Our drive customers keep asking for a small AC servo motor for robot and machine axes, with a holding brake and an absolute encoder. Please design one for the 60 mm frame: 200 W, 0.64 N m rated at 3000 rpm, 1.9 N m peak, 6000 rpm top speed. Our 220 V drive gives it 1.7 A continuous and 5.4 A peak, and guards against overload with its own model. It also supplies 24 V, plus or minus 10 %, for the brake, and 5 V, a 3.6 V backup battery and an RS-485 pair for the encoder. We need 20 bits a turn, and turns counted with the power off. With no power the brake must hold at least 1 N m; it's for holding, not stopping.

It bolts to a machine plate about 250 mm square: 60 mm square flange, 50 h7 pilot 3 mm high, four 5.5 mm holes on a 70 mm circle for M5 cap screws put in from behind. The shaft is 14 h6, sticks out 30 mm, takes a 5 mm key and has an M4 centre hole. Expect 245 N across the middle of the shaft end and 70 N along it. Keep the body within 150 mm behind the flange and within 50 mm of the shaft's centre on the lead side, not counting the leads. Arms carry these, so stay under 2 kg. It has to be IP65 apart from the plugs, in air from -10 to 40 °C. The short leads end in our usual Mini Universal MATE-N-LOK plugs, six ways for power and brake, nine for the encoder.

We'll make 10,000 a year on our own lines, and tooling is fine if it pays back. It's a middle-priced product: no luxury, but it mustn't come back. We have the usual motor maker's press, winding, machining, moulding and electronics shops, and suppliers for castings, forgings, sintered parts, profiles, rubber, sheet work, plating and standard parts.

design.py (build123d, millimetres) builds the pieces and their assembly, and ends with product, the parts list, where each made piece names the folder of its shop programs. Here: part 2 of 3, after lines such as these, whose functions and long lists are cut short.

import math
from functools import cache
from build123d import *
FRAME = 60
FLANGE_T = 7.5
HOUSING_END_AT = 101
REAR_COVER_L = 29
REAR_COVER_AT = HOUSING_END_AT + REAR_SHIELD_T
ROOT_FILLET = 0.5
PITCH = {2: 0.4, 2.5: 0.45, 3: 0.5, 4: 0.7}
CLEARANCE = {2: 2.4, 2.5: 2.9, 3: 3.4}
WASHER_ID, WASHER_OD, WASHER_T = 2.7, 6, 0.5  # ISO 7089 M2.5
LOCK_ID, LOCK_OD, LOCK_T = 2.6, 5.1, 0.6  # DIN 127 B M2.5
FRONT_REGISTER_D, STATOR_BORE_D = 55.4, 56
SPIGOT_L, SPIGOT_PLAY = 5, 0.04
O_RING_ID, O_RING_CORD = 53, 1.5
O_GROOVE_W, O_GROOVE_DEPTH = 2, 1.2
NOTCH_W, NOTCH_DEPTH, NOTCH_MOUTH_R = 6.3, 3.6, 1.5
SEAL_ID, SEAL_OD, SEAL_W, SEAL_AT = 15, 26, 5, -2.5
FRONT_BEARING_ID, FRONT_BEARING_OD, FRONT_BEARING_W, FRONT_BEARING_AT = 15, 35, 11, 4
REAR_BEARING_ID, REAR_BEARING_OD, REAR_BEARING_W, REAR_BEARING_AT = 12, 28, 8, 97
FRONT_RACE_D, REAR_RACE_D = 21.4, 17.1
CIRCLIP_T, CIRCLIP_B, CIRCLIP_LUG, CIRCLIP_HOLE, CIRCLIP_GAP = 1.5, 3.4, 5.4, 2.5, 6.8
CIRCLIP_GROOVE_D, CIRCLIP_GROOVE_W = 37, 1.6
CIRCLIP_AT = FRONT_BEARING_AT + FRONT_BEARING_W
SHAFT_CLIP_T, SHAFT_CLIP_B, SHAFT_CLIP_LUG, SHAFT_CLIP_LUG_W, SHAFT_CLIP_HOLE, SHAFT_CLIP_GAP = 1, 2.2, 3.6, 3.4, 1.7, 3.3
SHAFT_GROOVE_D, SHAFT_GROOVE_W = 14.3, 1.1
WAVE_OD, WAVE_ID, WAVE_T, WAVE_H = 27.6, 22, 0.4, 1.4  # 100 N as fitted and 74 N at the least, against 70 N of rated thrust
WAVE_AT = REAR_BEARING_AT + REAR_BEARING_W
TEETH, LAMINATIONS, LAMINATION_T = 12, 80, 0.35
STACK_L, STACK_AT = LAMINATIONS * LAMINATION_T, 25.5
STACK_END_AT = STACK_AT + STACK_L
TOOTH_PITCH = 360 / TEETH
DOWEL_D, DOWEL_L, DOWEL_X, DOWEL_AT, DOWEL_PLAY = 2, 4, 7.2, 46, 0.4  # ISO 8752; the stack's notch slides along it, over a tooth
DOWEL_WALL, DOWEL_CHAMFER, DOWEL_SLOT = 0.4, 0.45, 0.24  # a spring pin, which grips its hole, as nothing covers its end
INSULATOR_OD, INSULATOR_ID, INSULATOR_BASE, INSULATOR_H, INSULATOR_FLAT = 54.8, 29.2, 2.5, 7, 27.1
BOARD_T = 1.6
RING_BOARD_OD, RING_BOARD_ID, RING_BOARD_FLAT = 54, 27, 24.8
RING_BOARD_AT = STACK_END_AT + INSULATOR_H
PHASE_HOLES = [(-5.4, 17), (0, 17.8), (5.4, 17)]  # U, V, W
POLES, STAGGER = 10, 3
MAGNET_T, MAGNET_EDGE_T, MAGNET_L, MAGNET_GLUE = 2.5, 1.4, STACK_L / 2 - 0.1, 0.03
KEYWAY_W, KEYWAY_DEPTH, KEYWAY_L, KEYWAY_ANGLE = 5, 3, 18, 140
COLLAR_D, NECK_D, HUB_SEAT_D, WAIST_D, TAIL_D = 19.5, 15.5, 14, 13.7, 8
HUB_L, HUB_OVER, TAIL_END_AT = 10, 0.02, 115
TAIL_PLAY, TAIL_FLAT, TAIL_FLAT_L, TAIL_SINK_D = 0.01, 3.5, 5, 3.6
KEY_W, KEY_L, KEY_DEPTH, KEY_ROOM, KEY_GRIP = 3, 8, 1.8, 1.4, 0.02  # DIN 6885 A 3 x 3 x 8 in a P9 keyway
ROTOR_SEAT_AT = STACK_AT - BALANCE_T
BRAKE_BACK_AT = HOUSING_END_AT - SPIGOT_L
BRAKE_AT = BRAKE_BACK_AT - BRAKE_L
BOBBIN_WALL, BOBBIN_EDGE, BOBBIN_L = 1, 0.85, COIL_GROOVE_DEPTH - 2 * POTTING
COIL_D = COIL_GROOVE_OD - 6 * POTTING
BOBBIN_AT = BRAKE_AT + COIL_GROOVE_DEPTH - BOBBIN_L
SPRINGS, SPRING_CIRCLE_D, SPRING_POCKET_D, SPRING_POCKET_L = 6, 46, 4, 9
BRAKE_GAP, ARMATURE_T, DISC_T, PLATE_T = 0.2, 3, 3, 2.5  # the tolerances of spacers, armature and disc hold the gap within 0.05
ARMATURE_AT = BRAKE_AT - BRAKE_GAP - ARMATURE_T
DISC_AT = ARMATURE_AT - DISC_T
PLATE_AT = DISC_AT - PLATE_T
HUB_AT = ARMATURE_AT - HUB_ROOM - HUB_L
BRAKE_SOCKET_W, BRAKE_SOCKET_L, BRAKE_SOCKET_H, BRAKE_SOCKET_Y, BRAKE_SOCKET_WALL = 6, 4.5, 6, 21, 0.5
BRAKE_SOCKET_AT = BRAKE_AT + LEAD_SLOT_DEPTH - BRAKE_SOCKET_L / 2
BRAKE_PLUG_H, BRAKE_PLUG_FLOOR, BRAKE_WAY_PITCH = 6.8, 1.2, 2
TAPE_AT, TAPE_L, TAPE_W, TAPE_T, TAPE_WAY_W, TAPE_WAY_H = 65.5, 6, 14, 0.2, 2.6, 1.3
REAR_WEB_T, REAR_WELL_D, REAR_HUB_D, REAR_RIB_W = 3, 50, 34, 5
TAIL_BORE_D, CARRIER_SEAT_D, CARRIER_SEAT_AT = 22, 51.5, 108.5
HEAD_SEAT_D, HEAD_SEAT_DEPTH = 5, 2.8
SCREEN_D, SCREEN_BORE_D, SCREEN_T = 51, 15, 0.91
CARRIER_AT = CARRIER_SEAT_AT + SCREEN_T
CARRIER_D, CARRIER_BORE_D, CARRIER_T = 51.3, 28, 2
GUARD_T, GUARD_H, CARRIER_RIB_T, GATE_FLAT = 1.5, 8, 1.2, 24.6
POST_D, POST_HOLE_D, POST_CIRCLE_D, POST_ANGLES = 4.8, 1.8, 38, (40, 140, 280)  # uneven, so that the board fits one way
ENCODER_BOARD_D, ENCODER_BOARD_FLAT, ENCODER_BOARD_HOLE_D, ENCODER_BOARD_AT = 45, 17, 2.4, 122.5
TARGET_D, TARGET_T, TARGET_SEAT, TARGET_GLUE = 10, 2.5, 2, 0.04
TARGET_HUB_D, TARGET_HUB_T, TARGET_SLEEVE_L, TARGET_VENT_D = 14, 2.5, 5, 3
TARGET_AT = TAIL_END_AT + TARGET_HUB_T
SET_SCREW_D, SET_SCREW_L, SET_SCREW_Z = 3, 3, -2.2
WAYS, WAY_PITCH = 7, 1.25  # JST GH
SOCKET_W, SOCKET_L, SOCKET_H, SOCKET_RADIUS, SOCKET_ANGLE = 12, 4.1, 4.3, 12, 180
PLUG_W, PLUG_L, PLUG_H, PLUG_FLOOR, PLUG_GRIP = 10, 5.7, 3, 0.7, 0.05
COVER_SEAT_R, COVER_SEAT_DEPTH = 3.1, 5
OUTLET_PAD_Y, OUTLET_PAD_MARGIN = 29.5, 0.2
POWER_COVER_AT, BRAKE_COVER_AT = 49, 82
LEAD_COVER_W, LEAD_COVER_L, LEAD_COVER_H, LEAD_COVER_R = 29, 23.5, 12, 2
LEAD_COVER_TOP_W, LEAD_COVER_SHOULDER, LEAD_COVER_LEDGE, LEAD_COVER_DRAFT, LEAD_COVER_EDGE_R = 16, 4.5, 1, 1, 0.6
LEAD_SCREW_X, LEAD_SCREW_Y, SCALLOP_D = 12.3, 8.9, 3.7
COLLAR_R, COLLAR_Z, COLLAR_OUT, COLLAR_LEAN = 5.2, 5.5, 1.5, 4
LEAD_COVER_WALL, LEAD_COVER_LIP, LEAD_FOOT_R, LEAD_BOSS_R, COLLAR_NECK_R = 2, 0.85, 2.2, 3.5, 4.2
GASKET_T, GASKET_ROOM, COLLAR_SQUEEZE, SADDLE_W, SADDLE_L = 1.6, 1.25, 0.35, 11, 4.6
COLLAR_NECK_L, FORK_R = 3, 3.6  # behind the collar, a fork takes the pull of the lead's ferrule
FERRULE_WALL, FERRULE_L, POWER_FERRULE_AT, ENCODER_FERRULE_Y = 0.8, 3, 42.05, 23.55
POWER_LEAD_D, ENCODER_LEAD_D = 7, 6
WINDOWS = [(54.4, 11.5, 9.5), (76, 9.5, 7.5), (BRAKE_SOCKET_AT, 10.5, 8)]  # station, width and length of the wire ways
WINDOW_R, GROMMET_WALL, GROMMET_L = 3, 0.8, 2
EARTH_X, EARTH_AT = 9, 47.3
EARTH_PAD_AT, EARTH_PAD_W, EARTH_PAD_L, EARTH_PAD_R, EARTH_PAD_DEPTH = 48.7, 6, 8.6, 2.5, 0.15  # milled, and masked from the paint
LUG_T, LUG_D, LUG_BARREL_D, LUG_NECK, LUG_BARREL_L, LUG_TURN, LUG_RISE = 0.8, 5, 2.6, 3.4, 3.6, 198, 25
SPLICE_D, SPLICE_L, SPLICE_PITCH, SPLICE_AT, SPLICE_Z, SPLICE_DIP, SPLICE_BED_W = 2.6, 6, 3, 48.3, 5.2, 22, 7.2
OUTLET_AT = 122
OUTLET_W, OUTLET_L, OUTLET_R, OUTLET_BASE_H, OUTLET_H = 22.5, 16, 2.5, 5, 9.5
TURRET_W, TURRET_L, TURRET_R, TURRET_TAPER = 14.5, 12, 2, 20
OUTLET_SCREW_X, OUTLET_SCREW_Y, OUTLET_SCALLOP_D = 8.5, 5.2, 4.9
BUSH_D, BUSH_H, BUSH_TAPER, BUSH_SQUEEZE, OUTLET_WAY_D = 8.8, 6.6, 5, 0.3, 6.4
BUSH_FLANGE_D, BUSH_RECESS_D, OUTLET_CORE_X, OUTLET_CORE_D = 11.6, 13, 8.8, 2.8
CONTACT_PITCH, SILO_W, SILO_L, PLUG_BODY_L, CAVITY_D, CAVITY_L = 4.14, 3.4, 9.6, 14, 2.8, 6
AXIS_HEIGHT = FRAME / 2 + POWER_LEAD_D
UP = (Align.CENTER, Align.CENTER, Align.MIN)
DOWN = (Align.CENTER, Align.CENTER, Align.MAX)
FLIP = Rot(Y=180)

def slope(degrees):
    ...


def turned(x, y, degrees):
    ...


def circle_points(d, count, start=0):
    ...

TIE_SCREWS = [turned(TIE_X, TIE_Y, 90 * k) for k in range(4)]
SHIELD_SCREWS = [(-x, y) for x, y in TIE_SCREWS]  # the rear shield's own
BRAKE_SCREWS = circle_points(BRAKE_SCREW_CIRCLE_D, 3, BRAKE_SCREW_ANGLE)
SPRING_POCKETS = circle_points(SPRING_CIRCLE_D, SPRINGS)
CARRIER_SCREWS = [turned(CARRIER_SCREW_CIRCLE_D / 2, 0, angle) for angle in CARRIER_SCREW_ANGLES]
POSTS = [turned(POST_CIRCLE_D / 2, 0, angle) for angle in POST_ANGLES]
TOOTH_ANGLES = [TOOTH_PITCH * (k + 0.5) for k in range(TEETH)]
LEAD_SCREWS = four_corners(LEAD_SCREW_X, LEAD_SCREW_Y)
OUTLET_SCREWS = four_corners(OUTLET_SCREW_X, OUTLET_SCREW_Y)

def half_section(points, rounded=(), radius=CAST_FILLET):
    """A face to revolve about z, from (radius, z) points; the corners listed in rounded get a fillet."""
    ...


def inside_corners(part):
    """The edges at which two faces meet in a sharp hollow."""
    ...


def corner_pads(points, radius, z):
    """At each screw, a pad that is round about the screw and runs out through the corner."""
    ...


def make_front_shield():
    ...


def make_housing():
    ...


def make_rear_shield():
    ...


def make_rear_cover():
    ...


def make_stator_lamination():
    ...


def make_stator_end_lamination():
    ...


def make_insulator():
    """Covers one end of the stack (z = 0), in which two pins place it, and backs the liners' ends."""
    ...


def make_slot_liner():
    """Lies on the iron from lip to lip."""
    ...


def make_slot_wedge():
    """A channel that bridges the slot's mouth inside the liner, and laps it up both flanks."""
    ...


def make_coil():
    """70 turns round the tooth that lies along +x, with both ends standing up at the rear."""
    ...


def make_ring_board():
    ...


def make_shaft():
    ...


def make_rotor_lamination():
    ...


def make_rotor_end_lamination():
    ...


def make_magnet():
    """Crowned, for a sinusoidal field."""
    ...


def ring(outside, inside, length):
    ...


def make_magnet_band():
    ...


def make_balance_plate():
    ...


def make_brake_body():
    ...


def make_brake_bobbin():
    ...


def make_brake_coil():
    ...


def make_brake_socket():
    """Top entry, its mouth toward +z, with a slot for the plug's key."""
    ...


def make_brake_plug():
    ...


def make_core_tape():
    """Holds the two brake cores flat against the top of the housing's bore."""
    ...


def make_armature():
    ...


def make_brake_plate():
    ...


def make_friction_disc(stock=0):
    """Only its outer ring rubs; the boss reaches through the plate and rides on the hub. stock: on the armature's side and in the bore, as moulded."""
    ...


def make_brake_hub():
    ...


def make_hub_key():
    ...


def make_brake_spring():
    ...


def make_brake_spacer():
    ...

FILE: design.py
# ---------------------------------------------------------------- encoder


def make_screen():
    with BuildPart() as screen:
        Cylinder(SCREEN_D / 2, SCREEN_T, align=UP)
        Hole(SCREEN_BORE_D / 2)
        with Locations(*CARRIER_SCREWS):
            Hole(CLEARANCE[2.5] / 2)
    return screen.part


def make_encoder_carrier():
    guard, top = CARRIER_BORE_D / 2, ENCODER_BOARD_AT - CARRIER_AT
    with BuildPart() as carrier:
        with BuildSketch():
            Circle(CARRIER_D / 2)
            with Locations((GATE_FLAT, 0)):  # keeps the gate's vestige off the shield
                Rectangle(CARRIER_D, CARRIER_D, align=(Align.MIN, Align.CENTER), mode=Mode.SUBTRACT)
            Circle(guard, mode=Mode.SUBTRACT)
            with Locations(*CARRIER_SCREWS):
                Circle(CLEARANCE[2.5] / 2, mode=Mode.SUBTRACT)
        extrude(amount=CARRIER_T)
        with BuildSketch(Plane.XY.offset(CARRIER_T)):  # guard round the magnet, tied to the posts
            Circle(guard + GUARD_T)
            with Locations(*[Rot(Z=angle) * Pos((guard + POST_CIRCLE_D / 2) / 2, 0) for angle in POST_ANGLES]):
                Rectangle(POST_CIRCLE_D / 2 - guard, CARRIER_RIB_T)
            Circle(guard, mode=Mode.SUBTRACT)
        extrude(amount=GUARD_H - CARRIER_T, taper=1)
        with Locations(*[(x, y, top) for x, y in POSTS]):
            Cone(POST_D / 2 + (top - CARRIER_T) * slope(1), POST_D / 2, top - CARRIER_T, align=DOWN)
        fillet(inside_corners(carrier.part), ROOT_FILLET)
        with Locations(*[(x, y, top) for x, y in POSTS]):
            Hole(POST_HOLE_D / 2)
    return carrier.part


def target_hub_profile():
    """Round the section: vent, tail's bore, rim, magnet's pocket. z = 0 seats on the shaft's tail."""
    vent, bore, rim, pocket = TARGET_VENT_D / 2, TAIL_D / 2, TARGET_HUB_D / 2, (TARGET_D + TARGET_GLUE) / 2
    end, top = -TARGET_SLEEVE_L, TARGET_HUB_T + TARGET_SEAT
    return [(vent, 0), (bore, 0), (bore, end + 0.3), (bore + 0.3, end), (rim - 0.3, end), (rim, end + 0.3), (rim, top),
            (pocket + 0.3, top), (pocket, top - 0.3), (pocket, TARGET_HUB_T), (vent, TARGET_HUB_T)]


def make_encoder_hub():
    """Of brass, so that it leads none of the brake's flux to the sensor."""
    with BuildPart() as hub:
        revolve(half_section(target_hub_profile()), Axis.Z)
        with Locations(Pos(Z=SET_SCREW_Z) * Rot(Y=90)):
            Cylinder(SET_SCREW_D / 2, TARGET_HUB_D, align=UP, mode=Mode.SUBTRACT)
    return hub.part


def make_encoder_magnet():
    with BuildPart() as magnet:
        Cylinder(TARGET_D / 2, TARGET_T, align=UP)
        chamfer(magnet.edges().filter_by(GeomType.CIRCLE), 0.2)
    return magnet.part


def make_encoder_board():
    with BuildPart() as board:
        Cylinder(ENCODER_BOARD_D / 2, BOARD_T, align=UP)
        split(bisect_by=Plane.XZ.offset(-ENCODER_BOARD_FLAT))  # room for the lead's end
        with Locations(*POSTS):
            Hole(ENCODER_BOARD_HOLE_D / 2)
    return board.part


def make_encoder_socket():
    """Side entry, its mouth toward +y, with a slot for the plug's key."""
    start = (Align.CENTER, Align.MIN, Align.MIN)
    with BuildPart() as socket:
        Box(SOCKET_W, SOCKET_L, SOCKET_H, align=start)
        with Locations((0, 1, PLUG_FLOOR)):
            Box(PLUG_W - PLUG_GRIP, SOCKET_L, PLUG_H, align=start, mode=Mode.SUBTRACT)
            Box(PLUG_W / 3, SOCKET_L, SOCKET_H, align=start, mode=Mode.SUBTRACT)
    return socket.part


def make_encoder_plug():
    start = (Align.CENTER, Align.MIN, Align.MIN)
    with BuildPart() as plug:
        Box(PLUG_W, PLUG_L, PLUG_H, align=start)
        Box(PLUG_W / 3, PLUG_L - 1, PLUG_H + 1, align=start)
        with BuildSketch(Plane.XZ.offset(-PLUG_L)):
            with Locations((0, PLUG_H / 2)), GridLocations(WAY_PITCH, 0, WAYS, 1):
                Rectangle(1, 1.2)
        extrude(amount=2, mode=Mode.SUBTRACT)
    return plug.part


# ---------------------------------------------------------------- lead covers and outlet: z up from their seat, y rearward


def gable(inset):
    """The lead cover's cross-section, with sloping sides."""
    shoulder = LEAD_COVER_W / 2 - LEAD_COVER_LEDGE
    run = (shoulder - LEAD_COVER_TOP_W / 2) / (LEAD_COVER_H - LEAD_COVER_SHOULDER)
    foot = shoulder + run * (LEAD_COVER_SHOULDER + 1) - inset * math.hypot(1, run)
    with BuildSketch() as section:
        with Locations((0, -1)):
            Trapezoid(2 * foot, LEAD_COVER_H + 1 - inset, 90 - math.degrees(math.atan(run)), align=(Align.CENTER, Align.MIN))
        fillet(section.vertices().group_by(Axis.Y)[-1], LEAD_COVER_EDGE_R + inset / 4)
    return section.sketch


def arch(radius, centre, y):
    """The collar's section at y: round over the cable, and leaning out to the foot."""
    x, z = turned(radius, 0, COLLAR_LEAN)
    foot = x + (centre + z) * slope(COLLAR_LEAN)
    with BuildSketch(Plane.XZ.offset(-y)) as section:
        with BuildLine():
            Polyline((-x, centre + z), (-foot, 0), (foot, 0), (x, centre + z))
            ThreePointArc((x, centre + z), (0, centre + radius), (-x, centre + z))
        make_face()
    return section.sketch


@cache
def lead_cover_skin():
    with BuildPart() as skin:
        with BuildSketch():
            RectangleRounded(LEAD_COVER_W, LEAD_COVER_L, LEAD_COVER_R)
        extrude(amount=LEAD_COVER_H + 1, taper=LEAD_COVER_DRAFT)
        with BuildSketch(Plane.XZ):
            add(gable(0))
            Rectangle(LEAD_COVER_W + 1, 2 * LEAD_COVER_SHOULDER)
        extrude(amount=LEAD_COVER_L, both=True, mode=Mode.INTERSECT)
        with BuildSketch(Plane.XY.offset(LEAD_COVER_SHOULDER)):  # scallops for the screw heads, open to the sides
            with GridLocations(2 * LEAD_SCREW_X + SCALLOP_D, 2 * LEAD_SCREW_Y, 2, 2):
                SlotCenterToCenter(SCALLOP_D, SCALLOP_D)
        extrude(amount=LEAD_COVER_H, taper=-0.6, mode=Mode.SUBTRACT)
    return skin.part


def cover_floor_plan(inset, pad_radius):
    """The lead cover's outline, drawn in by inset, less a pad at each screw."""
    with BuildSketch() as plan:
        Rectangle(LEAD_COVER_W - 2 * inset, LEAD_COVER_L - 2 * inset)
        add(corner_pads(LEAD_SCREWS, pad_radius, 0), mode=Mode.SUBTRACT)
    return plan.sketch


def collar_slot():
    """The way through the lead cover's saddle: wide for the collar's neck, then narrow, as a fork on the lead."""
    with BuildPart() as slot:
        extrude(arch(COLLAR_NECK_R, COLLAR_Z, COLLAR_NECK_L - LEAD_COVER_L / 2), 2 * LEAD_COVER_L)
        extrude(arch(FORK_R, COLLAR_Z, -LEAD_COVER_L / 4), LEAD_COVER_L / 4)
    return slot.part


def make_lead_cover():
    with BuildPart() as room:
        with BuildSketch():
            Rectangle(LEAD_COVER_W - 2 * LEAD_COVER_WALL, LEAD_COVER_L - 2 * LEAD_COVER_WALL)
        extrude(amount=LEAD_COVER_H, taper=LEAD_COVER_DRAFT)
        extrude(Plane.XZ * gable(LEAD_COVER_WALL), LEAD_COVER_L, both=True, mode=Mode.INTERSECT)
        ends = room.faces().sort_by(Axis.Y)
        fillet([edge for end in (ends[0], ends[-1]) for edge in end.edges().sort_by(Axis.Z)[1:]], ROOT_FILLET)
        with BuildSketch():  # bosses for the screws, and a saddle that presses the collar onto the lead
            add(corner_pads(LEAD_SCREWS, LEAD_BOSS_R, 0))
            with Locations((0, -LEAD_COVER_L / 2)):
                RectangleRounded(SADDLE_W, 2 * SADDLE_L, ROOT_FILLET)
        extrude(amount=LEAD_COVER_H, taper=-LEAD_COVER_DRAFT, mode=Mode.SUBTRACT)
    with BuildPart() as cover:
        add(lead_cover_skin())
        add(room.part, mode=Mode.SUBTRACT)
        extrude(cover_floor_plan(LEAD_COVER_LIP, LEAD_FOOT_R), GASKET_ROOM, mode=Mode.SUBTRACT)
        add(collar_slot(), mode=Mode.SUBTRACT)
        with Locations(*LEAD_SCREWS):
            Hole(CLEARANCE[2] / 2)
    return cover.part


def cover_seal(cover_at, windows, neck_l, floor):
    """Gasket, collar and the windows' grommets in one; the collar's neck is squeezed in the cover's saddle."""
    outside, inside = -LEAD_COVER_L / 2 + COLLAR_SQUEEZE, -LEAD_COVER_L / 2 + neck_l
    with BuildPart() as seal:
        with BuildSketch():
            add(cover_floor_plan(LEAD_COVER_LIP + 0.15, LEAD_FOOT_R + 0.15))
            if not floor:
                add(cover_floor_plan(LEAD_COVER_WALL + 0.4, LEAD_BOSS_R + 0.4), mode=Mode.SUBTRACT)
        extrude(amount=GASKET_T)
        for at, width, length in windows:
            for wall, mode in ((0, Mode.ADD), (GROMMET_WALL, Mode.SUBTRACT)):
                with BuildSketch(Plane.XY.offset(GASKET_T)):
                    with Locations((0, at - cover_at)):
                        RectangleRounded(width - 2 * wall, length - 2 * wall, WINDOW_R - wall)
                extrude(amount=-GASKET_T - GROMMET_L, mode=mode)
        extrude(arch(COLLAR_R, COLLAR_Z, outside), COLLAR_OUT + COLLAR_SQUEEZE)
        fillet(seal.faces().sort_by(Axis.Y)[0].edges().sort_by(Axis.Z)[1:], 0.4)
        extrude(arch(COLLAR_NECK_R + COLLAR_SQUEEZE, COLLAR_Z, inside), inside - outside)
    return seal.part


def make_blind_seal():
    """The brake cores come up through its first grommet, and go down to their socket through the second."""
    return cover_seal(BRAKE_COVER_AT, WINDOWS[1:], LEAD_COVER_WALL, True)


def make_cable_seal():
    """Open round the earth screw. The neck seals on the lead's jacket."""
    at, _, length = WINDOWS[0]
    ends = (SPLICE_AT, at - length / 2 + GROMMET_WALL)
    underside = SPLICE_Z - SPLICE_D / 2 / math.cos(math.radians(SPLICE_DIP))
    with BuildPart() as seal:
        add(cover_seal(POWER_COVER_AT, WINDOWS[:1], COLLAR_NECK_L, False))
        with BuildSketch(Plane.YZ):  # a ramp before the window beds the phase splices
            Polygon(*[(end - POWER_COVER_AT, 0) for end in ends],
                    *[(end - POWER_COVER_AT, underside - (end - SPLICE_AT) * slope(SPLICE_DIP)) for end in ends[::-1]], align=None)
        extrude(amount=SPLICE_BED_W / 2, both=True)
        with Locations(Pos(0, 0, COLLAR_Z) * Rot(X=90)):
            Cylinder(POWER_LEAD_D / 2, LEAD_COVER_L, align=UP, mode=Mode.SUBTRACT)
    return seal.part


@cache
def outlet_skin():
    with BuildPart() as skin:
        with BuildSketch():
            RectangleRounded(OUTLET_W, OUTLET_L, OUTLET_R)
        extrude(amount=OUTLET_BASE_H, taper=1)
        fillet(skin.edges().group_by(Axis.Z)[-1], 0.4)
        with BuildSketch(Plane.XY.offset(OUTLET_BASE_H)):
            RectangleRounded(TURRET_W, TURRET_L, TURRET_R)
        extrude(amount=OUTLET_H - OUTLET_BASE_H, taper=TURRET_TAPER)
        fillet(inside_corners(skin.part), ROOT_FILLET)
        fillet(skin.edges().group_by(Axis.Z)[-1], 0.4)
        with Locations(*[(x, y, OUTLET_BASE_H) for x, y in OUTLET_SCREWS]):
            Cone(OUTLET_SCALLOP_D / 2, OUTLET_SCALLOP_D / 2 + OUTLET_H * slope(1), OUTLET_H, align=UP, mode=Mode.SUBTRACT)
    return skin.part


def make_encoder_outlet():
    with BuildPart() as outlet:
        add(outlet_skin())
        Cylinder(BUSH_RECESS_D / 2, GASKET_ROOM, align=UP, mode=Mode.SUBTRACT)
        Cone(BUSH_D / 2, BUSH_D / 2 - BUSH_H * slope(BUSH_TAPER), BUSH_H, align=UP, mode=Mode.SUBTRACT)
        with GridLocations(2 * OUTLET_CORE_X, 0, 2, 1):  # cored out
            Cone(OUTLET_CORE_D / 2, OUTLET_CORE_D / 2 - 0.1, OUTLET_BASE_H - LEAD_COVER_WALL, align=UP, mode=Mode.SUBTRACT)
        Hole(ENCODER_LEAD_D / 2 + 0.15)
        with Locations(*OUTLET_SCREWS):
            Hole(CLEARANCE[2.5] / 2)
    return outlet.part


def make_outlet_seal():
    """A flanged, tapered bush, which the outlet wedges onto the lead"""
    with BuildPart() as seal:
        Cylinder(BUSH_FLANGE_D / 2, GASKET_T, align=UP)
        foot = BUSH_D / 2 + BUSH_SQUEEZE
        Cone(foot, foot - BUSH_H * slope(BUSH_TAPER), BUSH_H, align=UP)
        Hole(ENCODER_LEAD_D / 2)
    return seal.part


# ---------------------------------------------------------------- standard and bought parts


def cap_screw(d, length):
    """ISO 4762."""
    head_d, key = {2.5: (4.5, 2), 3: (5.5, 2.5)}[d]
    with BuildPart() as screw:
        Cylinder(head_d / 2, d, align=UP)
        chamfer(screw.edges().sort_by(Axis.Z)[-1], 0.1 * d)
        Cylinder(d / 2, length, align=DOWN)
        chamfer(screw.edges().sort_by(Axis.Z)[0], 0.12 * d)
        with BuildSketch(Plane.XY.offset(d)):
            RegularPolygon(key / 2, 6, major_radius=False)
        extrude(amount=-0.55 * d, mode=Mode.SUBTRACT)
    return screw.part


def pan_screw(d, length):
    """Pan head with cross recess: JIS B 1111 in M2 and M2.5, ISO 7049 in 2.2."""
    head_d, head_h = {2: (3.5, 1.3), 2.2: (4.2, 1.8), 2.5: (4.5, 1.5)}[d]
    with BuildPart() as screw:
        Cylinder(head_d / 2, head_h, align=UP)
        fillet(screw.edges().sort_by(Axis.Z)[-1], 0.7 * head_h)
        Cylinder(d / 2, length, align=DOWN)
        chamfer(screw.edges().sort_by(Axis.Z)[0], (0.4 if d == 2.2 else 0.12) * d)
        for plane in (Plane.XZ, Plane.YZ):
            with BuildSketch(plane):
                with Locations((0, head_h)):
                    Trapezoid(0.62 * head_d, 0.8 * head_h, 55, rotation=180, align=(Align.CENTER, Align.MIN))
            extrude(amount=0.07 * head_d, both=True, mode=Mode.SUBTRACT)
    return screw.part


def make_set_screw():
    """ISO 4026."""
    with BuildPart() as screw:
        Cylinder(SET_SCREW_D / 2, SET_SCREW_L, align=DOWN)
        chamfer(screw.edges().sort_by(Axis.Z)[0], 0.12 * SET_SCREW_D)
        with BuildSketch():
            RegularPolygon(SET_SCREW_D / 4, 6, major_radius=False)
        extrude(amount=-0.39 * SET_SCREW_D, mode=Mode.SUBTRACT)
    return screw.part


def make_dowel():
    """Slotted spring pin, as closed by its hole."""
    r, end = DOWEL_D / 2, (DOWEL_D - DOWEL_WALL) / 2
    half = [(r - DOWEL_WALL, 0), (end, 0), (r, DOWEL_CHAMFER)]
    with BuildPart() as dowel:
        revolve(half_section(half + [(radius, DOWEL_L - z) for radius, z in half[::-1]]), Axis.Z)
        Box(DOWEL_D, DOWEL_SLOT, DOWEL_L, align=(Align.MIN, Align.CENTER, Align.MIN), mode=Mode.SUBTRACT)
    return dowel.part


def make_washer():
    return ring(WASHER_OD, WASHER_ID, WASHER_T)


def make_lock_washer():
    """Pressed flat by its screw."""
    with BuildPart() as washer:
        add(ring(LOCK_OD, LOCK_ID, LOCK_T))
        Box(LOCK_OD, LOCK_T / 2, 2 * LOCK_T, align=(Align.MIN, Align.CENTER, Align.CENTER), mode=Mode.SUBTRACT)
    return washer.part


def ball_track(bore, outside):
    """Pitch radius and ball radius of a deep-groove bearing."""
    return (bore + outside) / 4, 0.15 * (outside - bore)


def inner_ring(bore, outside, width, race):
    pitch, ball = ball_track(bore, outside)
    with BuildPart() as inner:
        add(ring(race, bore, width))
        chamfer(inner.edges().filter_by(GeomType.CIRCLE).sort_by(SortBy.RADIUS)[:2], 0.3)
        with Locations((0, 0, width / 2)):
            Torus(pitch, ball + 0.02, mode=Mode.SUBTRACT)
    return inner.part


def outer_ring(bore, outside, width, race):
    pitch, ball = ball_track(bore, outside)
    r, land, lip = outside / 2, pitch + 0.6 * ball, race / 2 + 0.1
    half = [(r, 0.3), (r - 0.3, 0), (land, 0), (land, 0.3), (lip, 0.3), (lip, 1), (land, 1)]
    with BuildPart() as outer:
        revolve(half_section(half + [(radius, width - z) for radius, z in half[::-1]]), Axis.Z)
        with Locations((0, 0, width / 2)):
            Torus(pitch, ball)
    return outer.part


def make_front_bearing_outer():
    return outer_ring(FRONT_BEARING_ID, FRONT_BEARING_OD, FRONT_BEARING_W, FRONT_RACE_D)


def make_front_bearing_inner():
    return inner_ring(FRONT_BEARING_ID, FRONT_BEARING_OD, FRONT_BEARING_W, FRONT_RACE_D)


def make_rear_bearing_outer():
    return outer_ring(REAR_BEARING_ID, REAR_BEARING_OD, REAR_BEARING_W, REAR_RACE_D)


def make_rear_bearing_inner():
    return inner_ring(REAR_BEARING_ID, REAR_BEARING_OD, REAR_BEARING_W, REAR_RACE_D)


def make_lip_seal():
    """The air side lies on z = 0; the open side with the garter spring faces +z."""
    r, room, w = SEAL_ID / 2, (SEAL_OD - SEAL_ID) / 2, SEAL_W
    case = [(0.93, 0), (1, 0.1), (1, 0.9), (0.93, 1), (0.76, 1), (0.72, 0.95), (0.72, 0.28)]
    lip = [(0.3, 0.28), (0.25, 0.42), (0.3, 0.56), (0.3, 0.76), (0.36, 0.8), (0.36, 0.88), (0.3, 0.95), (0.23, 0.95),
           (0, 0.72), (0.205, 0.28), (0.22, 0)]
    with BuildPart() as seal:
        revolve(half_section([(r + a * room, b * w) for a, b in case] + [(r + a * w, b * w) for a, b in lip]), Axis.Z)
        with Locations((0, 0, 0.66 * w)):
            Torus(r + 0.34 * w, 0.07 * w)
    return seal.part


def make_circlip():
    outer = CIRCLIP_GROOVE_D / 2
    reach, across = outer - CIRCLIP_LUG + CIRCLIP_HOLE, CIRCLIP_GAP / 2 + CIRCLIP_HOLE
    turn = math.asin(across / reach)
    with BuildPart() as clip:
        with BuildSketch() as flat:
            Circle(outer + CIRCLIP_B)
            with Locations((0, -0.2 * CIRCLIP_B)):
                Circle(outer - 0.8 * CIRCLIP_B, mode=Mode.SUBTRACT)
            with Locations(Rot(Z=math.degrees(turn)) * Pos(-CIRCLIP_GAP / 4, -outer)):
                Rectangle(2 * CIRCLIP_HOLE + CIRCLIP_GAP / 2, 2 * CIRCLIP_LUG)
            mirror(about=Plane.YZ)
            Circle(outer, mode=Mode.INTERSECT)
            Rectangle(CIRCLIP_GAP, 2 * outer, align=(Align.CENTER, Align.MAX), mode=Mode.SUBTRACT)
            fillet(flat.vertices(), 0.2 * CIRCLIP_B)
            with Locations(*[(side * across, -reach * math.cos(turn)) for side in (-1, 1)]):
                Circle(CIRCLIP_HOLE / 2, mode=Mode.SUBTRACT)
        extrude(amount=CIRCLIP_T)
    return clip.part

def make_shaft_circlip():
    inner, across = SHAFT_GROOVE_D / 2, (SHAFT_CLIP_GAP + SHAFT_CLIP_LUG_W) / 2
    down = math.sqrt((inner + SHAFT_CLIP_LUG - SHAFT_CLIP_HOLE) ** 2 - across ** 2)
    with BuildPart() as clip:
        with BuildSketch() as flat:
            with Locations((0, 0.2 * SHAFT_CLIP_B)):
                Circle(inner + 0.8 * SHAFT_CLIP_B)
            with Locations((-across, -0.6 * inner), (across, -0.6 * inner)):
                Rectangle(SHAFT_CLIP_LUG_W, inner + SHAFT_CLIP_LUG, align=(Align.CENTER, Align.MAX))
            Circle(inner + SHAFT_CLIP_LUG, mode=Mode.INTERSECT)
            Circle(inner, mode=Mode.SUBTRACT)
            Rectangle(SHAFT_CLIP_GAP, inner + 2 * SHAFT_CLIP_LUG, align=(Align.CENTER, Align.MAX), mode=Mode.SUBTRACT)
            fillet(flat.vertices(), 0.15 * SHAFT_CLIP_B)
            with Locations((-across, -down), (across, -down)):
                Circle(SHAFT_CLIP_HOLE / 2, mode=Mode.SUBTRACT)
        extrude(amount=SHAFT_CLIP_T)
    return clip.part


def make_wave_washer():
    wave = (WAVE_H - WAVE_T) / 2
    rims = [Edge.make_spline([(*turned(d / 2, 0, a), wave + wave * math.cos(math.radians(3 * a))) for a in range(0, 360, 10)], periodic=True)
            for d in (WAVE_ID, WAVE_OD)]
    with BuildPart() as washer:
        extrude(Face.make_surface_from_curves(*rims), amount=WAVE_T, dir=(0, 0, 1))
    return washer.part


def make_o_ring():
    with BuildPart() as o_ring:
        Torus((O_RING_ID + O_RING_CORD) / 2, O_RING_CORD / 2)
    return o_ring.part


LUG_BARREL = Pos(0, -LUG_NECK, LUG_BARREL_D / 2) * Rot(X=90 - LUG_RISE)


def make_earth_lug():
    with BuildPart() as lug:
        with BuildSketch():
            Circle(LUG_D / 2)
            Rectangle(LUG_BARREL_D - 0.6, LUG_NECK + 1, align=(Align.CENTER, Align.MAX))
            Circle(2.7 / 2, mode=Mode.SUBTRACT)
        extrude(amount=LUG_T)
        with Locations(LUG_BARREL):
            Cylinder(LUG_BARREL_D / 2, LUG_BARREL_L, align=UP)
            Cylinder(0.8, LUG_BARREL_L, align=UP, mode=Mode.SUBTRACT)
    return lug.part


def make_splice():
    with BuildPart() as splice:
        add(ring(SPLICE_D, 1.4, SPLICE_L))
        with Locations((0, 0, SPLICE_L / 2)):  # wire stop
            Cylinder(SPLICE_D / 2, 1)
    return splice.part


def ferrule(lead):
    """As crimped on the lead's jacket."""
    return ring(lead + 2 * FERRULE_WALL, lead, FERRULE_L)


def make_power_ferrule():
    return ferrule(POWER_LEAD_D)


def make_encoder_ferrule():
    return ferrule(ENCODER_LEAD_D)


def lead_plug(rows):
    """Three ways across; the wires enter at z = 0, the silos point to +z, one of them keyed by its corners. No contacts"""
    with BuildPart() as plug:
        with BuildSketch():
            RectangleRounded(3 * CONTACT_PITCH + 1, rows * CONTACT_PITCH + 1, 0.5)
        extrude(amount=PLUG_BODY_L)
        with BuildSketch(Plane.XY.offset(PLUG_BODY_L)) as silos:
            with GridLocations(CONTACT_PITCH, CONTACT_PITCH, 3, rows):
                Rectangle(SILO_W, SILO_W)
            chamfer(silos.faces().sort_by_distance((-FRAME, -FRAME, 0))[0].vertices().group_by(Axis.Y)[0], 0.8)
            with GridLocations(CONTACT_PITCH, CONTACT_PITCH, 3, rows):
                Circle(CAVITY_D / 2 - 0.4, mode=Mode.SUBTRACT)
        extrude(amount=SILO_L)
        with GridLocations(CONTACT_PITCH, CONTACT_PITCH, 3, rows):
            Cylinder(CAVITY_D / 2, CAVITY_L, align=UP, mode=Mode.SUBTRACT)
        with BuildSketch(Plane.YZ):  # latch
            with Locations(((rows * CONTACT_PITCH + 1) / 2, PLUG_BODY_L / 2)):
                Polygon((0, 0), (1.6, 0), (1.6, -5), (2.6, -5), (2.6, 10), (1, 10), (1, 8.5), (1.6, 8.5), (1.6, 2), (0, 2), align=None)
        extrude(amount=SILO_W / 2, both=True)
    return plug.part


def make_power_plug():
    return lead_plug(2)


def make_signal_plug():
    return lead_plug(3)


# ---------------------------------------------------------------- places

MOTOR = Location(Plane((0, 0, AXIS_HEIGHT), x_dir=(-1, 0, 0), z_dir=(0, 1, 0)))
TOP = AXIS_HEIGHT + FRAME / 2


def station(at, x=0, y=0):
    return MOTOR * Pos(x, y, at)


def on_rotor(at, turn=0):
    return station(at) * Rot(Z=KEYWAY_ANGLE + turn)


POWER_COVER = Pos(0, POWER_COVER_AT, TOP)
BRAKE_COVER = Pos(0, BRAKE_COVER_AT, TOP)
OUTLET = Pos(0, OUTLET_AT, AXIS_HEIGHT + OUTLET_PAD_Y)
EARTH = Pos(EARTH_X, EARTH_AT, TOP - EARTH_PAD_DEPTH) * Rot(Z=LUG_TURN)
SPLICES = [Pos(lane * SPLICE_PITCH, SPLICE_AT, TOP + SPLICE_Z) * Rot(X=-90 - SPLICE_DIP) for lane in (1, 0, -1)]
BRAKE_SOCKET = Pos(0, BRAKE_SOCKET_AT, AXIS_HEIGHT + BRAKE_SOCKET_Y)
BRAKE_PLUG = BRAKE_SOCKET * Pos(Z=BRAKE_PLUG_FLOOR)
SOCKET = station(ENCODER_BOARD_AT + BOARD_T) * Rot(Z=SOCKET_ANGLE - 90) * Pos(0, SOCKET_RADIUS)
BOARD_PLUG = SOCKET * Pos(0, 1, PLUG_FLOOR)
POWER_PLUG = Pos(-78, 148, 8.5) * Rot(Y=-90) * Rot(Z=20)
SIGNAL_PLUG = Pos(-25, 170, 7) * Rot(Z=-38) * Rot(Y=-90) * Rot(Z=-90)


# ---------------------------------------------------------------- cable runs: (x, station, height over the axis)

POWER_RUN = [(0, 36, 35.5), (-3, 18.5, 39), (-10, 3.5, 38.5), (-19, -10.5, 31), (-22.5, -19, 20), (-21.5, -26.5, 2), (-13.5, -28, -15),
             (1, -24.5, -27), (17.5, -15, -32.5), (33, -1, -33), (40.5, 12.5, -31), (44.5, 31.5, -27.5), (43, 52, -25.5),
             (38.5, 71.5, -26), (30.5, 90, -29), (20.5, 107, -33), (8, 123, -33.5), (-3.5, 133, -33.5), (-22, 143, -32.5), (-41.5, 147, -30)]
ENCODER_RUN = [(0, OUTLET_AT, 39), (-4.5, 115, 51.5), (-11.5, 99, 59.5), (-19.5, 80, 60), (-27.5, 55, 53), (-33.5, 37.5, 42.5),
               (-38.5, 23, 29), (-41, 11.5, 12.5), (-38.5, 4, -5), (-28.5, -3, -20.5), (-14, -4.5, -31.5), (10, -0.5, -34), (27.5, 10.5, -33),
               (39.5, 27, -33.5), (44, 46.5, -34), (42.5, 67, -34), (37, 87, -34), (28.5, 106, -34), (16, 128.5, -33.5), (3.5, 144.5, -32.5)]
JACKET_END_AT, JACKET_END_H, STRIPPED = POWER_FERRULE_AT + FERRULE_L, ENCODER_FERRULE_Y, 16
PHASE_D, BRAKE_CORE_D, SIGNAL_D, COIL_END_D = 1.3, 1, 0.8, 0.3
EARTH_LOOP = [(-4.9, 50, 37.3), (-5.2, 54.4, 37.3), (0, 57.7, 37.4), (4.8, 57, 35.3)]  # 18 of slack: the last core to come taut
SERVICE_LOOP = [(-3, 127.6, 15.5), (-11, 130.6, 7), (-13, 131, -5), (-4, 131, -12), (7, 131, -7), (14, 131, -1)]  # the rear cover comes 50 off on it
REARWARD, FORWARD, UPWARD, DOWNWARD = (0, 1, 0), (0, -1, 0), (0, 0, 1), (0, 0, -1)


def spot(x, at, height):
    return Vector(x, at, AXIS_HEIGHT + height)


def pointing(place, way=(0, 0, 1)):
    return (place * Pos(*way)).position - place.position


def cable(d, colour, stops):
    """stops: (point, direction); a direction of None is that of a smooth curve through the neighbours."""
    through = []
    for k, (point, way) in enumerate(stops):
        if way is None:
            before, after = point - stops[k - 1][0], stops[k + 1][0] - point
            way = before.normalized() * after.length + after.normalized() * before.length
        through.append(["frame", [round(v, 2) for v in point], [round(v, 3) for v in Vector(way).normalized()]])
    return {"d": d, "finish": colour + " rubber", "through": through}


def plug_cores(plug, rows, cores):
    """From the jacket's end into the plug's cavities."""
    cavities = [((column - 1) * CONTACT_PITCH, (row - (rows - 1) / 2) * CONTACT_PITCH) for row in range(rows) for column in range(3)]
    return [cable(d, colour, [((plug * Pos(0.35 * x, 0.35 * y, -STRIPPED)).position, pointing(plug)),
                              ((plug * Pos(x, y, 0)).position, pointing(plug)),
                              ((plug * Pos(x, y, CAVITY_L)).position, pointing(plug))])
            for (x, y), (d, colour) in zip(cavities, cores)]


def all_cables():
    collar = FRAME / 2 + COLLAR_Z
    phases, brake_cores = ("red", "white", "black"), ("yellow", "yellow")
    signals = ("red", "black", "blue", "white", "brown", "orange", "grey")
    cables = [
        cable(POWER_LEAD_D, "black", [(spot(0, JACKET_END_AT, collar), FORWARD), (spot(*POWER_RUN[0]), FORWARD),
                                      *[(spot(*p), None) for p in POWER_RUN[1:]],
                                      ((POWER_PLUG * Pos(Z=-STRIPPED)).position, pointing(POWER_PLUG))]),
        cable(ENCODER_LEAD_D, "black", [(spot(0, OUTLET_AT, JACKET_END_H), UPWARD), (spot(*ENCODER_RUN[0]), UPWARD),
                                        *[(spot(*p), None) for p in ENCODER_RUN[1:]],
                                        ((SIGNAL_PLUG * Pos(Z=-STRIPPED)).position, pointing(SIGNAL_PLUG))]),
        *plug_cores(POWER_PLUG, 2, [*[(PHASE_D, c) for c in (*phases, "green")], *[(BRAKE_CORE_D, c) for c in brake_cores]]),
        *plug_cores(SIGNAL_PLUG, 3, [(SIGNAL_D, c) for c in signals]),
    ]
    board, over = RING_BOARD_AT + BOARD_T, RING_BOARD_FLAT + 1.7
    for lane, colour, splice, (x, y) in zip((1, 0, -1), phases, SPLICES, PHASE_HOLES):
        ends = [((splice * Pos(Z=z)).position, pointing(splice)) for z in (0, SPLICE_L / 2 - 0.5, SPLICE_L / 2 + 0.5, SPLICE_L)]
        cables.append(cable(PHASE_D, colour, [(spot(lane * 1.9, JACKET_END_AT, collar + 0.3), REARWARD), *ends[:2]]))
        cables.append(cable(PHASE_D, colour, [  # the stator's tail: down the window, over the ring board's flat and into its pad
            *ends[2:], (spot(lane * 2, 56.6, 29.6), (-0.3 * lane, 1, -1.5)), (spot(lane * 1.4, board - 2, over), REARWARD),
            (spot((lane * 1.4 - x) / 2, board + 3.4, (over + y) / 2), ((-x - lane * 1.4) / 12, 0, -1)), (spot(-x, board, y), FORWARD)]))
    barrel = EARTH * LUG_BARREL
    cables.append(cable(PHASE_D, "green", [(spot(-0.7, JACKET_END_AT, collar + 1.8), (-0.4, 1, 0)), *[(spot(*p), None) for p in EARTH_LOOP],
                                           *[((barrel * Pos(Z=z)).position, -pointing(barrel)) for z in (LUG_BARREL_L, 0.5)]]))
    taped, plug_top = STATOR_BORE_D / 2 - TAPE_WAY_H / 2, BRAKE_SOCKET_Y + BRAKE_PLUG_FLOOR + BRAKE_PLUG_H
    for side, colour in zip((-1, 1), brake_cores):  # along the housing's bore under the tape, up into the second cover and down into the plug
        x, way = side * 0.6, side * BRAKE_WAY_PITCH / 2
        cables.append(cable(BRAKE_CORE_D, colour, [
            (spot(side * 0.7, JACKET_END_AT, collar - 1.8), (0, 1, -0.2)), (spot(side * 4, 47.8, 32.3), None), (spot(side * 4.5, 51, 32.3), None),
            (spot(side * 3.6, 54, 29.8), None),
            (spot(side * 2.7, board - 2, over + 0.4), REARWARD), (spot(x, TAPE_AT, taped), REARWARD), (spot(x, TAPE_AT + TAPE_L, taped), REARWARD),
            (spot(way, WINDOWS[1][0], FRAME / 2 + 1), (0, 0.4, 1)), (spot(way, BRAKE_COVER_AT, FRAME / 2 + 7), REARWARD),
            (spot(way, BRAKE_SOCKET_AT, plug_top + 1.5), DOWNWARD), (spot(way, BRAKE_SOCKET_AT, plug_top - 2), DOWNWARD)]))
        cables.append(cable(COIL_END_D, "red", [(spot(way, BRAKE_SOCKET_AT, h), DOWNWARD) for h in (BRAKE_SOCKET_Y, COIL_D / 2)]))
    for k, colour in enumerate(signals):  # from the encoder lead's jacket, round the service loop behind the board and into its plug
        way, (u, v) = ((WAYS - 1) / 2 - k) * WAY_PITCH, turned(1.1 * SIGNAL_D, 0, 60 * k) if k else (0, 0)
        contact, outward = BOARD_PLUG * Pos(way, PLUG_L, PLUG_H / 2), pointing(BOARD_PLUG, (0, 1, 0))
        bend = (SERVICE_LOOP[-1][1] - contact.position.Y) / 2
        cables.append(cable(SIGNAL_D, colour, [
            (spot(u, OUTLET_AT + v, JACKET_END_H), DOWNWARD),
            *[(spot(x, at + v, h) + Vector(x, 0, h).normalized() * u, None) for x, at, h in SERVICE_LOOP],
            ((contact * Pos(0, 1, 2 * bend)).position, outward), ((contact * Pos(0, 1 + bend, bend)).position, FORWARD),
            ((contact * Pos(0, 1, 0)).position, -outward), ((contact * Pos(0, -2, 0)).position, -outward)]))
    return cables


def copies(name, count):
    return [f"{name}-{k + 1}" for k in range(count)]


def each(names, **how):
    return [{"put": [name], **how} for name in names]


def made(folder, material, finish, **more):
    return {"folder": folder, "material": material, "finish": finish, **more}


def bought(name, material, finish, grams, **more):
    return {"bought": name, "material": material, "finish": finish, "grams": grams, **more}


def thread(d, start, end, male=False):
    return {"male": male, "d": d, "pitch": PITCH[d], "from": list(start), "to": list(end)}


def pan_head(d, length, grams):
    return bought(f"JIS B 1111 pan head screw M{d}x{length}", "steel", "blackened steel", grams, threads=[thread(d, (0, 0, 0), (0, 0, -length), True)])


def on_diameter(d, z):
    return [0, -d / 2, z]


def fit(d, z, size, ra=1.6):
    """A fitting diameter, concentric within 0.02."""
    return {"at": on_diameter(d, z), "size": size, "position": 0.02, "ra": ra}


def level(d, z, within):
    """A plane face, at its distance from the first datum."""
    return {"at": on_diameter(d, z), "place": within}


def flats(across, z):
    """The six faces of a hexagon."""
    return [{"at": [x, y, z], "place": 0.02} for x, y in circle_points(across, 6, 30)]


def o_groove(bore, z):
    return {"at": on_diameter(bore - 2 * O_GROOVE_DEPTH, z), "size": "js8", "ra": 1.6}


def drawing(face, register, *features):
    return {"general": "ISO 2768-mK", "datums": [face, register], "features": list(features)}


if __name__ == "__main__":
    stator_lamination, rotor_lamination = make_stator_lamination(), make_rotor_lamination()
    rotor_end, liner, wedge = make_rotor_end_lamination(), make_slot_liner(), make_slot_wedge()
    pack = LAMINATIONS // 2  # sheets under one row of magnets
    insulator, coil, magnet, balance_plate = make_insulator(), make_coil(), make_magnet(), make_balance_plate()
    spring, spacer, o_ring = make_brake_spring(), make_brake_spacer(), make_o_ring()
    lead_cover, splice, washer = make_lead_cover(), make_splice(), make_washer()
    flange_screw, cover_screw = cap_screw(3, 10), cap_screw(3, 35)
    short_screw, plate_screw = cap_screw(2.5, 8), cap_screw(2.5, 14)
    lead_screw, outlet_screw, board_screw = pan_screw(2, 7), pan_screw(2.5, 8), pan_screw(2.2, 9.5)
    o_ring_stations = [FLANGE_T + SPIGOT_L / 2, HOUSING_END_AT - SPIGOT_L / 2, REAR_COVER_AT + SPIGOT_L / 2]

    assembly = Compound(children=[
        station(FLANGE_T) * make_housing(),  # Housing-1
        station(0) * make_front_shield(),  # Front shield-1
        station(HOUSING_END_AT) * make_rear_shield(),  # Rear shield-1
        station(REAR_COVER_AT) * make_rear_cover(),  # Rear cover-1
        *[station(at) * o_ring for at in o_ring_stations],  # O-ring
        *[station(NOTCH_DEPTH, x, y) * FLIP * flange_screw for x, y in TIE_SCREWS],  # Front shield screw
        *[station(REAR_COVER_AT - HEAD_SEAT_DEPTH, x, y) * short_screw for x, y in SHIELD_SCREWS],  # Rear shield screw
        *[station(REAR_COVER_AT + REAR_COVER_L - COVER_SEAT_DEPTH, x, y) * cover_screw for x, y in TIE_SCREWS],  # Rear cover screw
        station(SEAL_AT + SEAL_W) * FLIP * make_lip_seal(),  # Shaft seal-1
        station(FRONT_BEARING_AT) * make_front_bearing_outer(),  # Front bearing outer ring-1
        station(FRONT_BEARING_AT) * make_front_bearing_inner(),  # Front bearing inner ring-1
        station(CIRCLIP_AT) * make_circlip(),  # Circlip-1
        on_rotor(FRONT_BEARING_AT - SHAFT_CLIP_T) * make_shaft_circlip(),  # Shaft circlip-1
        station(REAR_BEARING_AT) * make_rear_bearing_outer(),  # Rear bearing outer ring-1
        station(REAR_BEARING_AT) * make_rear_bearing_inner(),  # Rear bearing inner ring-1
        station(WAVE_AT) * make_wave_washer(),  # Wave washer-1
        *[station(STACK_AT + k * LAMINATION_T) * stator_lamination for k in range(LAMINATIONS - 1)],  # Stator lamination
        station(STACK_END_AT - LAMINATION_T) * make_stator_end_lamination(),  # Stator end lamination-1
        *[place * insulator for place in (station(STACK_AT) * FLIP, station(STACK_END_AT))],  # Stator insulator
        *[station(STACK_AT - INSULATOR_BASE) * Rot(Z=TOOTH_PITCH * k) * liner for k in range(TEETH)],  # Slot liner
        *[station(STACK_AT - INSULATOR_BASE) * Rot(Z=TOOTH_PITCH * k) * wedge for k in range(TEETH)],  # Slot wedge
        *[station(STACK_AT + STACK_L / 2) * Rot(Z=angle) * coil for angle in TOOTH_ANGLES],  # Stator coil
        station(RING_BOARD_AT) * make_ring_board(),  # Stator ring board-1
        station(DOWEL_AT, DOWEL_X, FRAME / 2) * Rot(X=90) * make_dowel(),  # Stator dowel-1
        on_rotor(0) * make_shaft(),  # Shaft-1
        *[on_rotor(at) * balance_plate for at in (ROTOR_SEAT_AT, STACK_END_AT)],  # Balance plate
        *[on_rotor(STACK_AT + (row * pack + k) * LAMINATION_T, STAGGER * row) * rotor_lamination for row in (0, 1) for k in range(pack - 1)],  # Rotor lamination
        *[on_rotor(STACK_AT + (row * pack + pack - 1) * LAMINATION_T, STAGGER * row) * rotor_end for row in (0, 1)],  # Rotor end lamination
        *[on_rotor(at, STAGGER * row + 360 * k / POLES) * magnet for row, at in enumerate((STACK_AT, STACK_END_AT - MAGNET_L)) for k in range(POLES)],  # Rotor magnet
        on_rotor(STACK_AT) * make_magnet_band(),  # Magnet band-1
        on_rotor(HUB_AT + HUB_L / 2) * Pos(X=HUB_SEAT_D / 2 - KEY_DEPTH) * make_hub_key(),  # Hub key-1
        on_rotor(HUB_AT) * make_brake_hub(),  # Brake hub-1
        on_rotor(DISC_AT) * make_friction_disc(),  # Friction disc-1
        station(BRAKE_AT) * make_brake_body(),  # Brake body-1
        station(BOBBIN_AT) * make_brake_bobbin(),  # Brake bobbin-1
        station(BOBBIN_AT + BOBBIN_WALL) * make_brake_coil(),  # Brake coil-1
        BRAKE_SOCKET * make_brake_socket(),  # Brake socket-1
        BRAKE_PLUG * make_brake_plug(),  # Brake plug-1
        station(TAPE_AT) * make_core_tape(),  # Brake core tape-1
        *[station(BRAKE_AT - BRAKE_GAP, x, y) * spring for x, y in SPRING_POCKETS],  # Brake spring
        station(ARMATURE_AT) * make_armature(),  # Brake armature-1
        *[station(DISC_AT, x, y) * spacer for x, y in BRAKE_SCREWS],  # Brake spacer
        station(PLATE_AT) * make_brake_plate(),  # Brake plate-1
        *[station(PLATE_AT, x, y) * FLIP * plate_screw for x, y in BRAKE_SCREWS],  # Brake plate screw, thread lock
        *[station(BRAKE_BACK_AT + REAR_WEB_T, x, y) * short_screw for x, y in BRAKE_SCREWS],  # Brake mounting screw, thread lock
        station(CARRIER_SEAT_AT) * make_screen(),  # Magnetic screen-1
        station(CARRIER_AT) * make_encoder_carrier(),  # Encoder carrier-1
        *[station(CARRIER_AT + CARRIER_T, x, y) * washer for x, y in CARRIER_SCREWS],  # Carrier washer
        *[station(CARRIER_AT + CARRIER_T + WASHER_T, x, y) * short_screw for x, y in CARRIER_SCREWS],  # Carrier screw
        on_rotor(TAIL_END_AT) * make_encoder_hub(),  # Encoder hub-1
        on_rotor(TARGET_AT) * make_encoder_magnet(),  # Encoder magnet-1
        on_rotor(TAIL_END_AT + SET_SCREW_Z) * Pos(X=TAIL_FLAT + SET_SCREW_L) * Rot(Y=90) * make_set_screw(),  # Encoder hub screw, thread lock-1
        station(ENCODER_BOARD_AT) * make_encoder_board(),  # Encoder board-1
        *[station(ENCODER_BOARD_AT + BOARD_T, x, y) * board_screw for x, y in POSTS],  # Board screw
        SOCKET * make_encoder_socket(),  # Encoder socket-1
        BOARD_PLUG * make_encoder_plug(),  # Encoder plug-1
        OUTLET * make_outlet_seal(),  # Outlet seal-1
        OUTLET * make_encoder_outlet(),  # Encoder outlet-1
        *[OUTLET * Pos(x, y, OUTLET_BASE_H) * outlet_screw for x, y in OUTLET_SCREWS],  # Outlet screw
        EARTH * make_earth_lug(),  # Earth lug-1
        EARTH * Pos(Z=LUG_T) * make_lock_washer(),  # Earth lock washer-1
        EARTH * Pos(Z=LUG_T + LOCK_T) * pan_screw(2.5, 4),  # Earth screw-1
        *[place * splice for place in SPLICES],  # Phase splice
        Pos(0, POWER_FERRULE_AT, TOP + COLLAR_Z) * Rot(X=-90) * make_power_ferrule(),  # Power lead ferrule-1
        Pos(0, OUTLET_AT, AXIS_HEIGHT + ENCODER_FERRULE_Y) * make_encoder_ferrule(),  # Encoder lead ferrule-1
        POWER_COVER * make_cable_seal(),  # Cable seal-1
        BRAKE_COVER * make_blind_seal(),  # Blind seal-1
        *[place * lead_cover for place in (POWER_COVER, BRAKE_COVER)],  # Lead cover
        *[place * Pos(x, y, LEAD_COVER_SHOULDER) * lead_screw for place in (POWER_COVER, BRAKE_COVER) for x, y in LEAD_SCREWS],  # Lead cover screw
        POWER_PLUG * make_power_plug(),  # Power plug-1
        SIGNAL_PLUG * make_signal_plug(),  # Signal plug-1
    ])

    stator_stack = [*copies("Stator lamination", LAMINATIONS - 1), "Stator end lamination-1"]
    rotor_sheets = copies("Rotor lamination", LAMINATIONS - 2)
    rotor_packs = [[*rotor_sheets[:pack - 1], "Rotor end lamination-1"], [*rotor_sheets[pack - 1:], "Rotor end lamination-2"]]
    rotor_stack = rotor_packs[0] + rotor_packs[1]
    liners, wedges, splices = copies("Slot liner", TEETH), copies("Slot wedge", TEETH), copies("Phase splice", 3)
    coils, magnets, springs = copies("Stator coil", TEETH), copies("Rotor magnet", 2 * POLES), copies("Brake spring", SPRINGS)
    from_rear, from_front, from_above = {"from": REARWARD}, {"from": FORWARD}, {"from": UPWARD}
    front_bearing = "BEARING 6202"
    rear_bearing = "BEARING 6001"

    product = {
        "name": "AC servo motor 200 W with holding brake and absolute encoder",
        "yearly": 10000,
        "pieces": {
            "Housing": made("housing", "aluminium 6063-T6", "black paint"),
            "Front shield": made("front_shield", "aluminium A380", "aluminium", inside="black paint"),  # black but for its machined faces
            "Rear shield": made("rear_shield", "aluminium A380", "black paint"),
            "Rear cover": made("rear_cover", "aluminium A380", "black paint"),
            "Stator lamination": made("stator_lamination", "electrical steel M270-35A", "grey steel"),
            "Stator end lamination": made("stator_end_lamination", "electrical steel M270-35A", "grey steel"),
            "Stator insulator": made("stator_insulator", "PBT-GF30 V0", "black plastic"),
            "Stator ring board": made("ring_board", "FR4", "green plastic"),
            "Shaft": made("shaft", "steel C45", "bright steel"),
            "Rotor lamination": made("rotor_lamination", "electrical steel M270-35A", "grey steel"),
            "Rotor end lamination": made("rotor_end_lamination", "electrical steel M270-35A", "grey steel"),
            "Balance plate": made("balance_plate", "brass C260", "brass"),
            "Brake hub": made("brake_hub", "steel C45", "blackened steel"),
            "Friction disc": made("friction_disc", "bakelite", "#4a4034 plastic"),  # phenolic friction compound
            "Brake body": made("brake_body", "mild steel S235", "zinc steel"),
            "Brake bobbin": made("brake_bobbin", "PBT-GF30 V0", "white plastic"),
            "Brake armature": made("brake_armature", "steel DC01", "zinc steel"),
            "Brake plate": made("brake_plate", "steel DC01", "zinc steel"),
            "Brake spring": made("brake_spring", "spring steel", "spring steel"),
            "Brake spacer": made("brake_spacer", "stainless steel 303", "stainless steel"),
            "Magnetic screen": made("magnetic_screen", "steel DC01", "zinc steel"),
            "Encoder carrier": made("encoder_carrier", "PBT-GF30 V0", "black plastic"),
            "Encoder hub": made("encoder_hub", "brass C360", "brass"),
            "Encoder board": made("encoder_board", "FR4", "green plastic"),
            "Lead cover": made("lead_cover", "PBT-GF30 V0", "#2b2b33 plastic"),
            "Encoder outlet": made("encoder_outlet", "PBT-GF30 V0", "#2b2b33 plastic"),
            "Cable seal": made("cable_seal", "rubber NBR", "black rubber"),
            "Blind seal": made("blind_seal", "rubber NBR", "black rubber"),
            "Outlet seal": made("outlet_seal", "rubber NBR", "black rubber"),
            "Stator coil": bought("enamelled copper wire 0.45 mm class H, 70 turns, varnished", "copper", "copper", 8.4),
            "Slot liner": bought("aramid-polyester slot insulation NMN 0.25, class F, cut and creased from the roll", "aramid paper", "#efe8d6 plastic", 0.3, flexible=True),
            "Slot wedge": bought("aramid-polyester slot wedge NMN 0.25, class F, cut from formed strip", "aramid paper", "#efe8d6 plastic", 0.06, flexible=True),
            "Rotor magnet": bought("sintered NdFeB arc magnet N42SH, 7 x 2.5 x 13.9", "neodymium", "nickel", 1.6),
            "Magnet band": bought("resin-impregnated glass banding tape 0.15", "glass fibre", "#c9b877 plastic", 0.7),
            "Brake coil": bought("enamelled copper wire 0.212 mm, 1200 turns, potted: brake coil 24 V 9 W for 1.3 N m", "copper", "copper", 42),
            "Brake core tape": bought("glass cloth adhesive tape 0.2, class H", "glass fibre", "white plastic", 0.03, flexible=True),
            "Encoder magnet": bought("sintered NdFeB disc magnet N35UH 10 x 2.5, two poles across the diameter", "neodymium", "nickel", 1.5),
            "Front bearing outer ring": {"bought": front_bearing},
            "Front bearing inner ring": {"bought": front_bearing},
            "Rear bearing outer ring": {"bought": rear_bearing},
            "Rear bearing inner ring": {"bought": rear_bearing},
            "Shaft seal": bought("rotary shaft seal 15 x 26 x 5, type A, FKM", "rubber FKM", "#5a2c28 rubber", 4),
            "Circlip": bought("bore circlip DIN 472 35 x 1.5, groove 37 x 1.6", "spring steel", "blackened spring steel", 3.3),
            "Shaft circlip": bought("shaft circlip DIN 471 15 x 1, groove 14.3 x 1.1", "spring steel", "blackened spring steel", 0.72),
            "Wave washer": bought("wave spring washer for bearing 6001, 27.6 x 22 x 0.4, 100 N at 1.4, 65 N/mm", "spring steel", "bright steel", 0.69, flexible=True),
            "O-ring": {"bought": "ORING 53x1.5"},
            "Hub key": bought("parallel key DIN6885 A 3 x 3 x 8, steel C45", "steel C45", "bright steel", 0.5),
            "Stator dowel": bought("slotted spring pin ISO 8752 2 x 4, heavy duty", "spring steel", "oiled spring steel", 0.06, flexible=True),
            "Carrier washer": {"bought": "ISO7089 M2.5"},
            "Earth lock washer": bought("spring lock washer DIN 127 B 2.5", "spring steel", "zinc steel", 0.07),
            # Screws into metal without "thread lock" in their name come with a locking patch, all but the earth screw
            "Front shield screw": {"bought": "ISO4762 M3x10", "finish": "blackened steel"},
            "Rear cover screw": {"bought": "ISO4762 M3x35", "finish": "blackened steel"},
            "Rear shield screw": {"bought": "ISO4762 M2.5x8"},
            "Brake mounting screw, thread lock": {"bought": "ISO4762 M2.5x8"},
            "Carrier screw": {"bought": "ISO4762 M2.5x8"},
            "Encoder hub screw, thread lock": {"bought": "ISO4026 M3x3"},
            "Brake plate screw, thread lock": {"bought": "ISO4762 M2.5x14"},
            "Board screw": {"bought": "TAPPING 2.2x9.5"},
            "Lead cover screw": pan_head(2, 7, 0.23),
            "Outlet screw": pan_head(2.5, 8, 0.42),
            "Earth screw": pan_head(2.5, 4, 0.3),
            "Earth lug": bought("crimp ring terminal M2.5, 0.5 mm2", "copper", "tin", 0.2),
            "Phase splice": bought("insulated crimp butt splice 0.5 mm2, 600 V 9 A", "copper", "yellow plastic", 0.15),
            "Power lead ferrule": bought("crimp ferrule, strain relief for 7 mm cable", "brass", "tin", 0.5),
            "Encoder lead ferrule": bought("crimp ferrule, strain relief for 6 mm cable", "brass", "tin", 0.4),
            # The connectors' housings are of their makers' own polyamide and polyester grades
            "Encoder socket": bought("JST GH socket SM07B-GHS-TB, 7 ways", "PA6", "#e8e0cc plastic", 0.3),
            "Encoder plug": bought("JST GH plug GHR-07V-S, 7 ways, keyed", "PBT-GF30", "white plastic", 0.2),
            "Brake socket": bought("latching socket, 2 ways at 2 mm, top entry, 2 A, 125 C", "PA6-GF30", "#e8e0cc plastic", 0.15),
            "Brake plug": bought("latching crimp plug, 2 ways at 2 mm, keyed, 2 A, 125 C", "PBT-GF30", "white plastic", 0.15),
            "Power plug": bought("Mini Universal MATE-N-LOK plug 172168-1, 6 ways, 600 V 9 A", "PA6", "#f2e8e4 plastic", 3.5),
            "Signal plug": bought("Mini Universal MATE-N-LOK plug 172169-1, 9 ways", "PA6", "#f2e8e4 plastic", 4.5),
        },
        "bodies": {
            "frame": ["Housing-1"],
            # The friction disc turns with the rotor, but also floats along the hub by the brake's gap
            "rotor": ["Shaft-1", *rotor_stack, *magnets, "Magnet band-1", *copies("Balance plate", 2), "Front bearing inner ring-1", "Shaft circlip-1",
                      "Rear bearing inner ring-1", "Hub key-1", "Brake hub-1", "Friction disc-1", "Encoder hub-1", "Encoder magnet-1",
                      "Encoder hub screw, thread lock-1"],
            "armature": ["Brake armature-1"],
        },
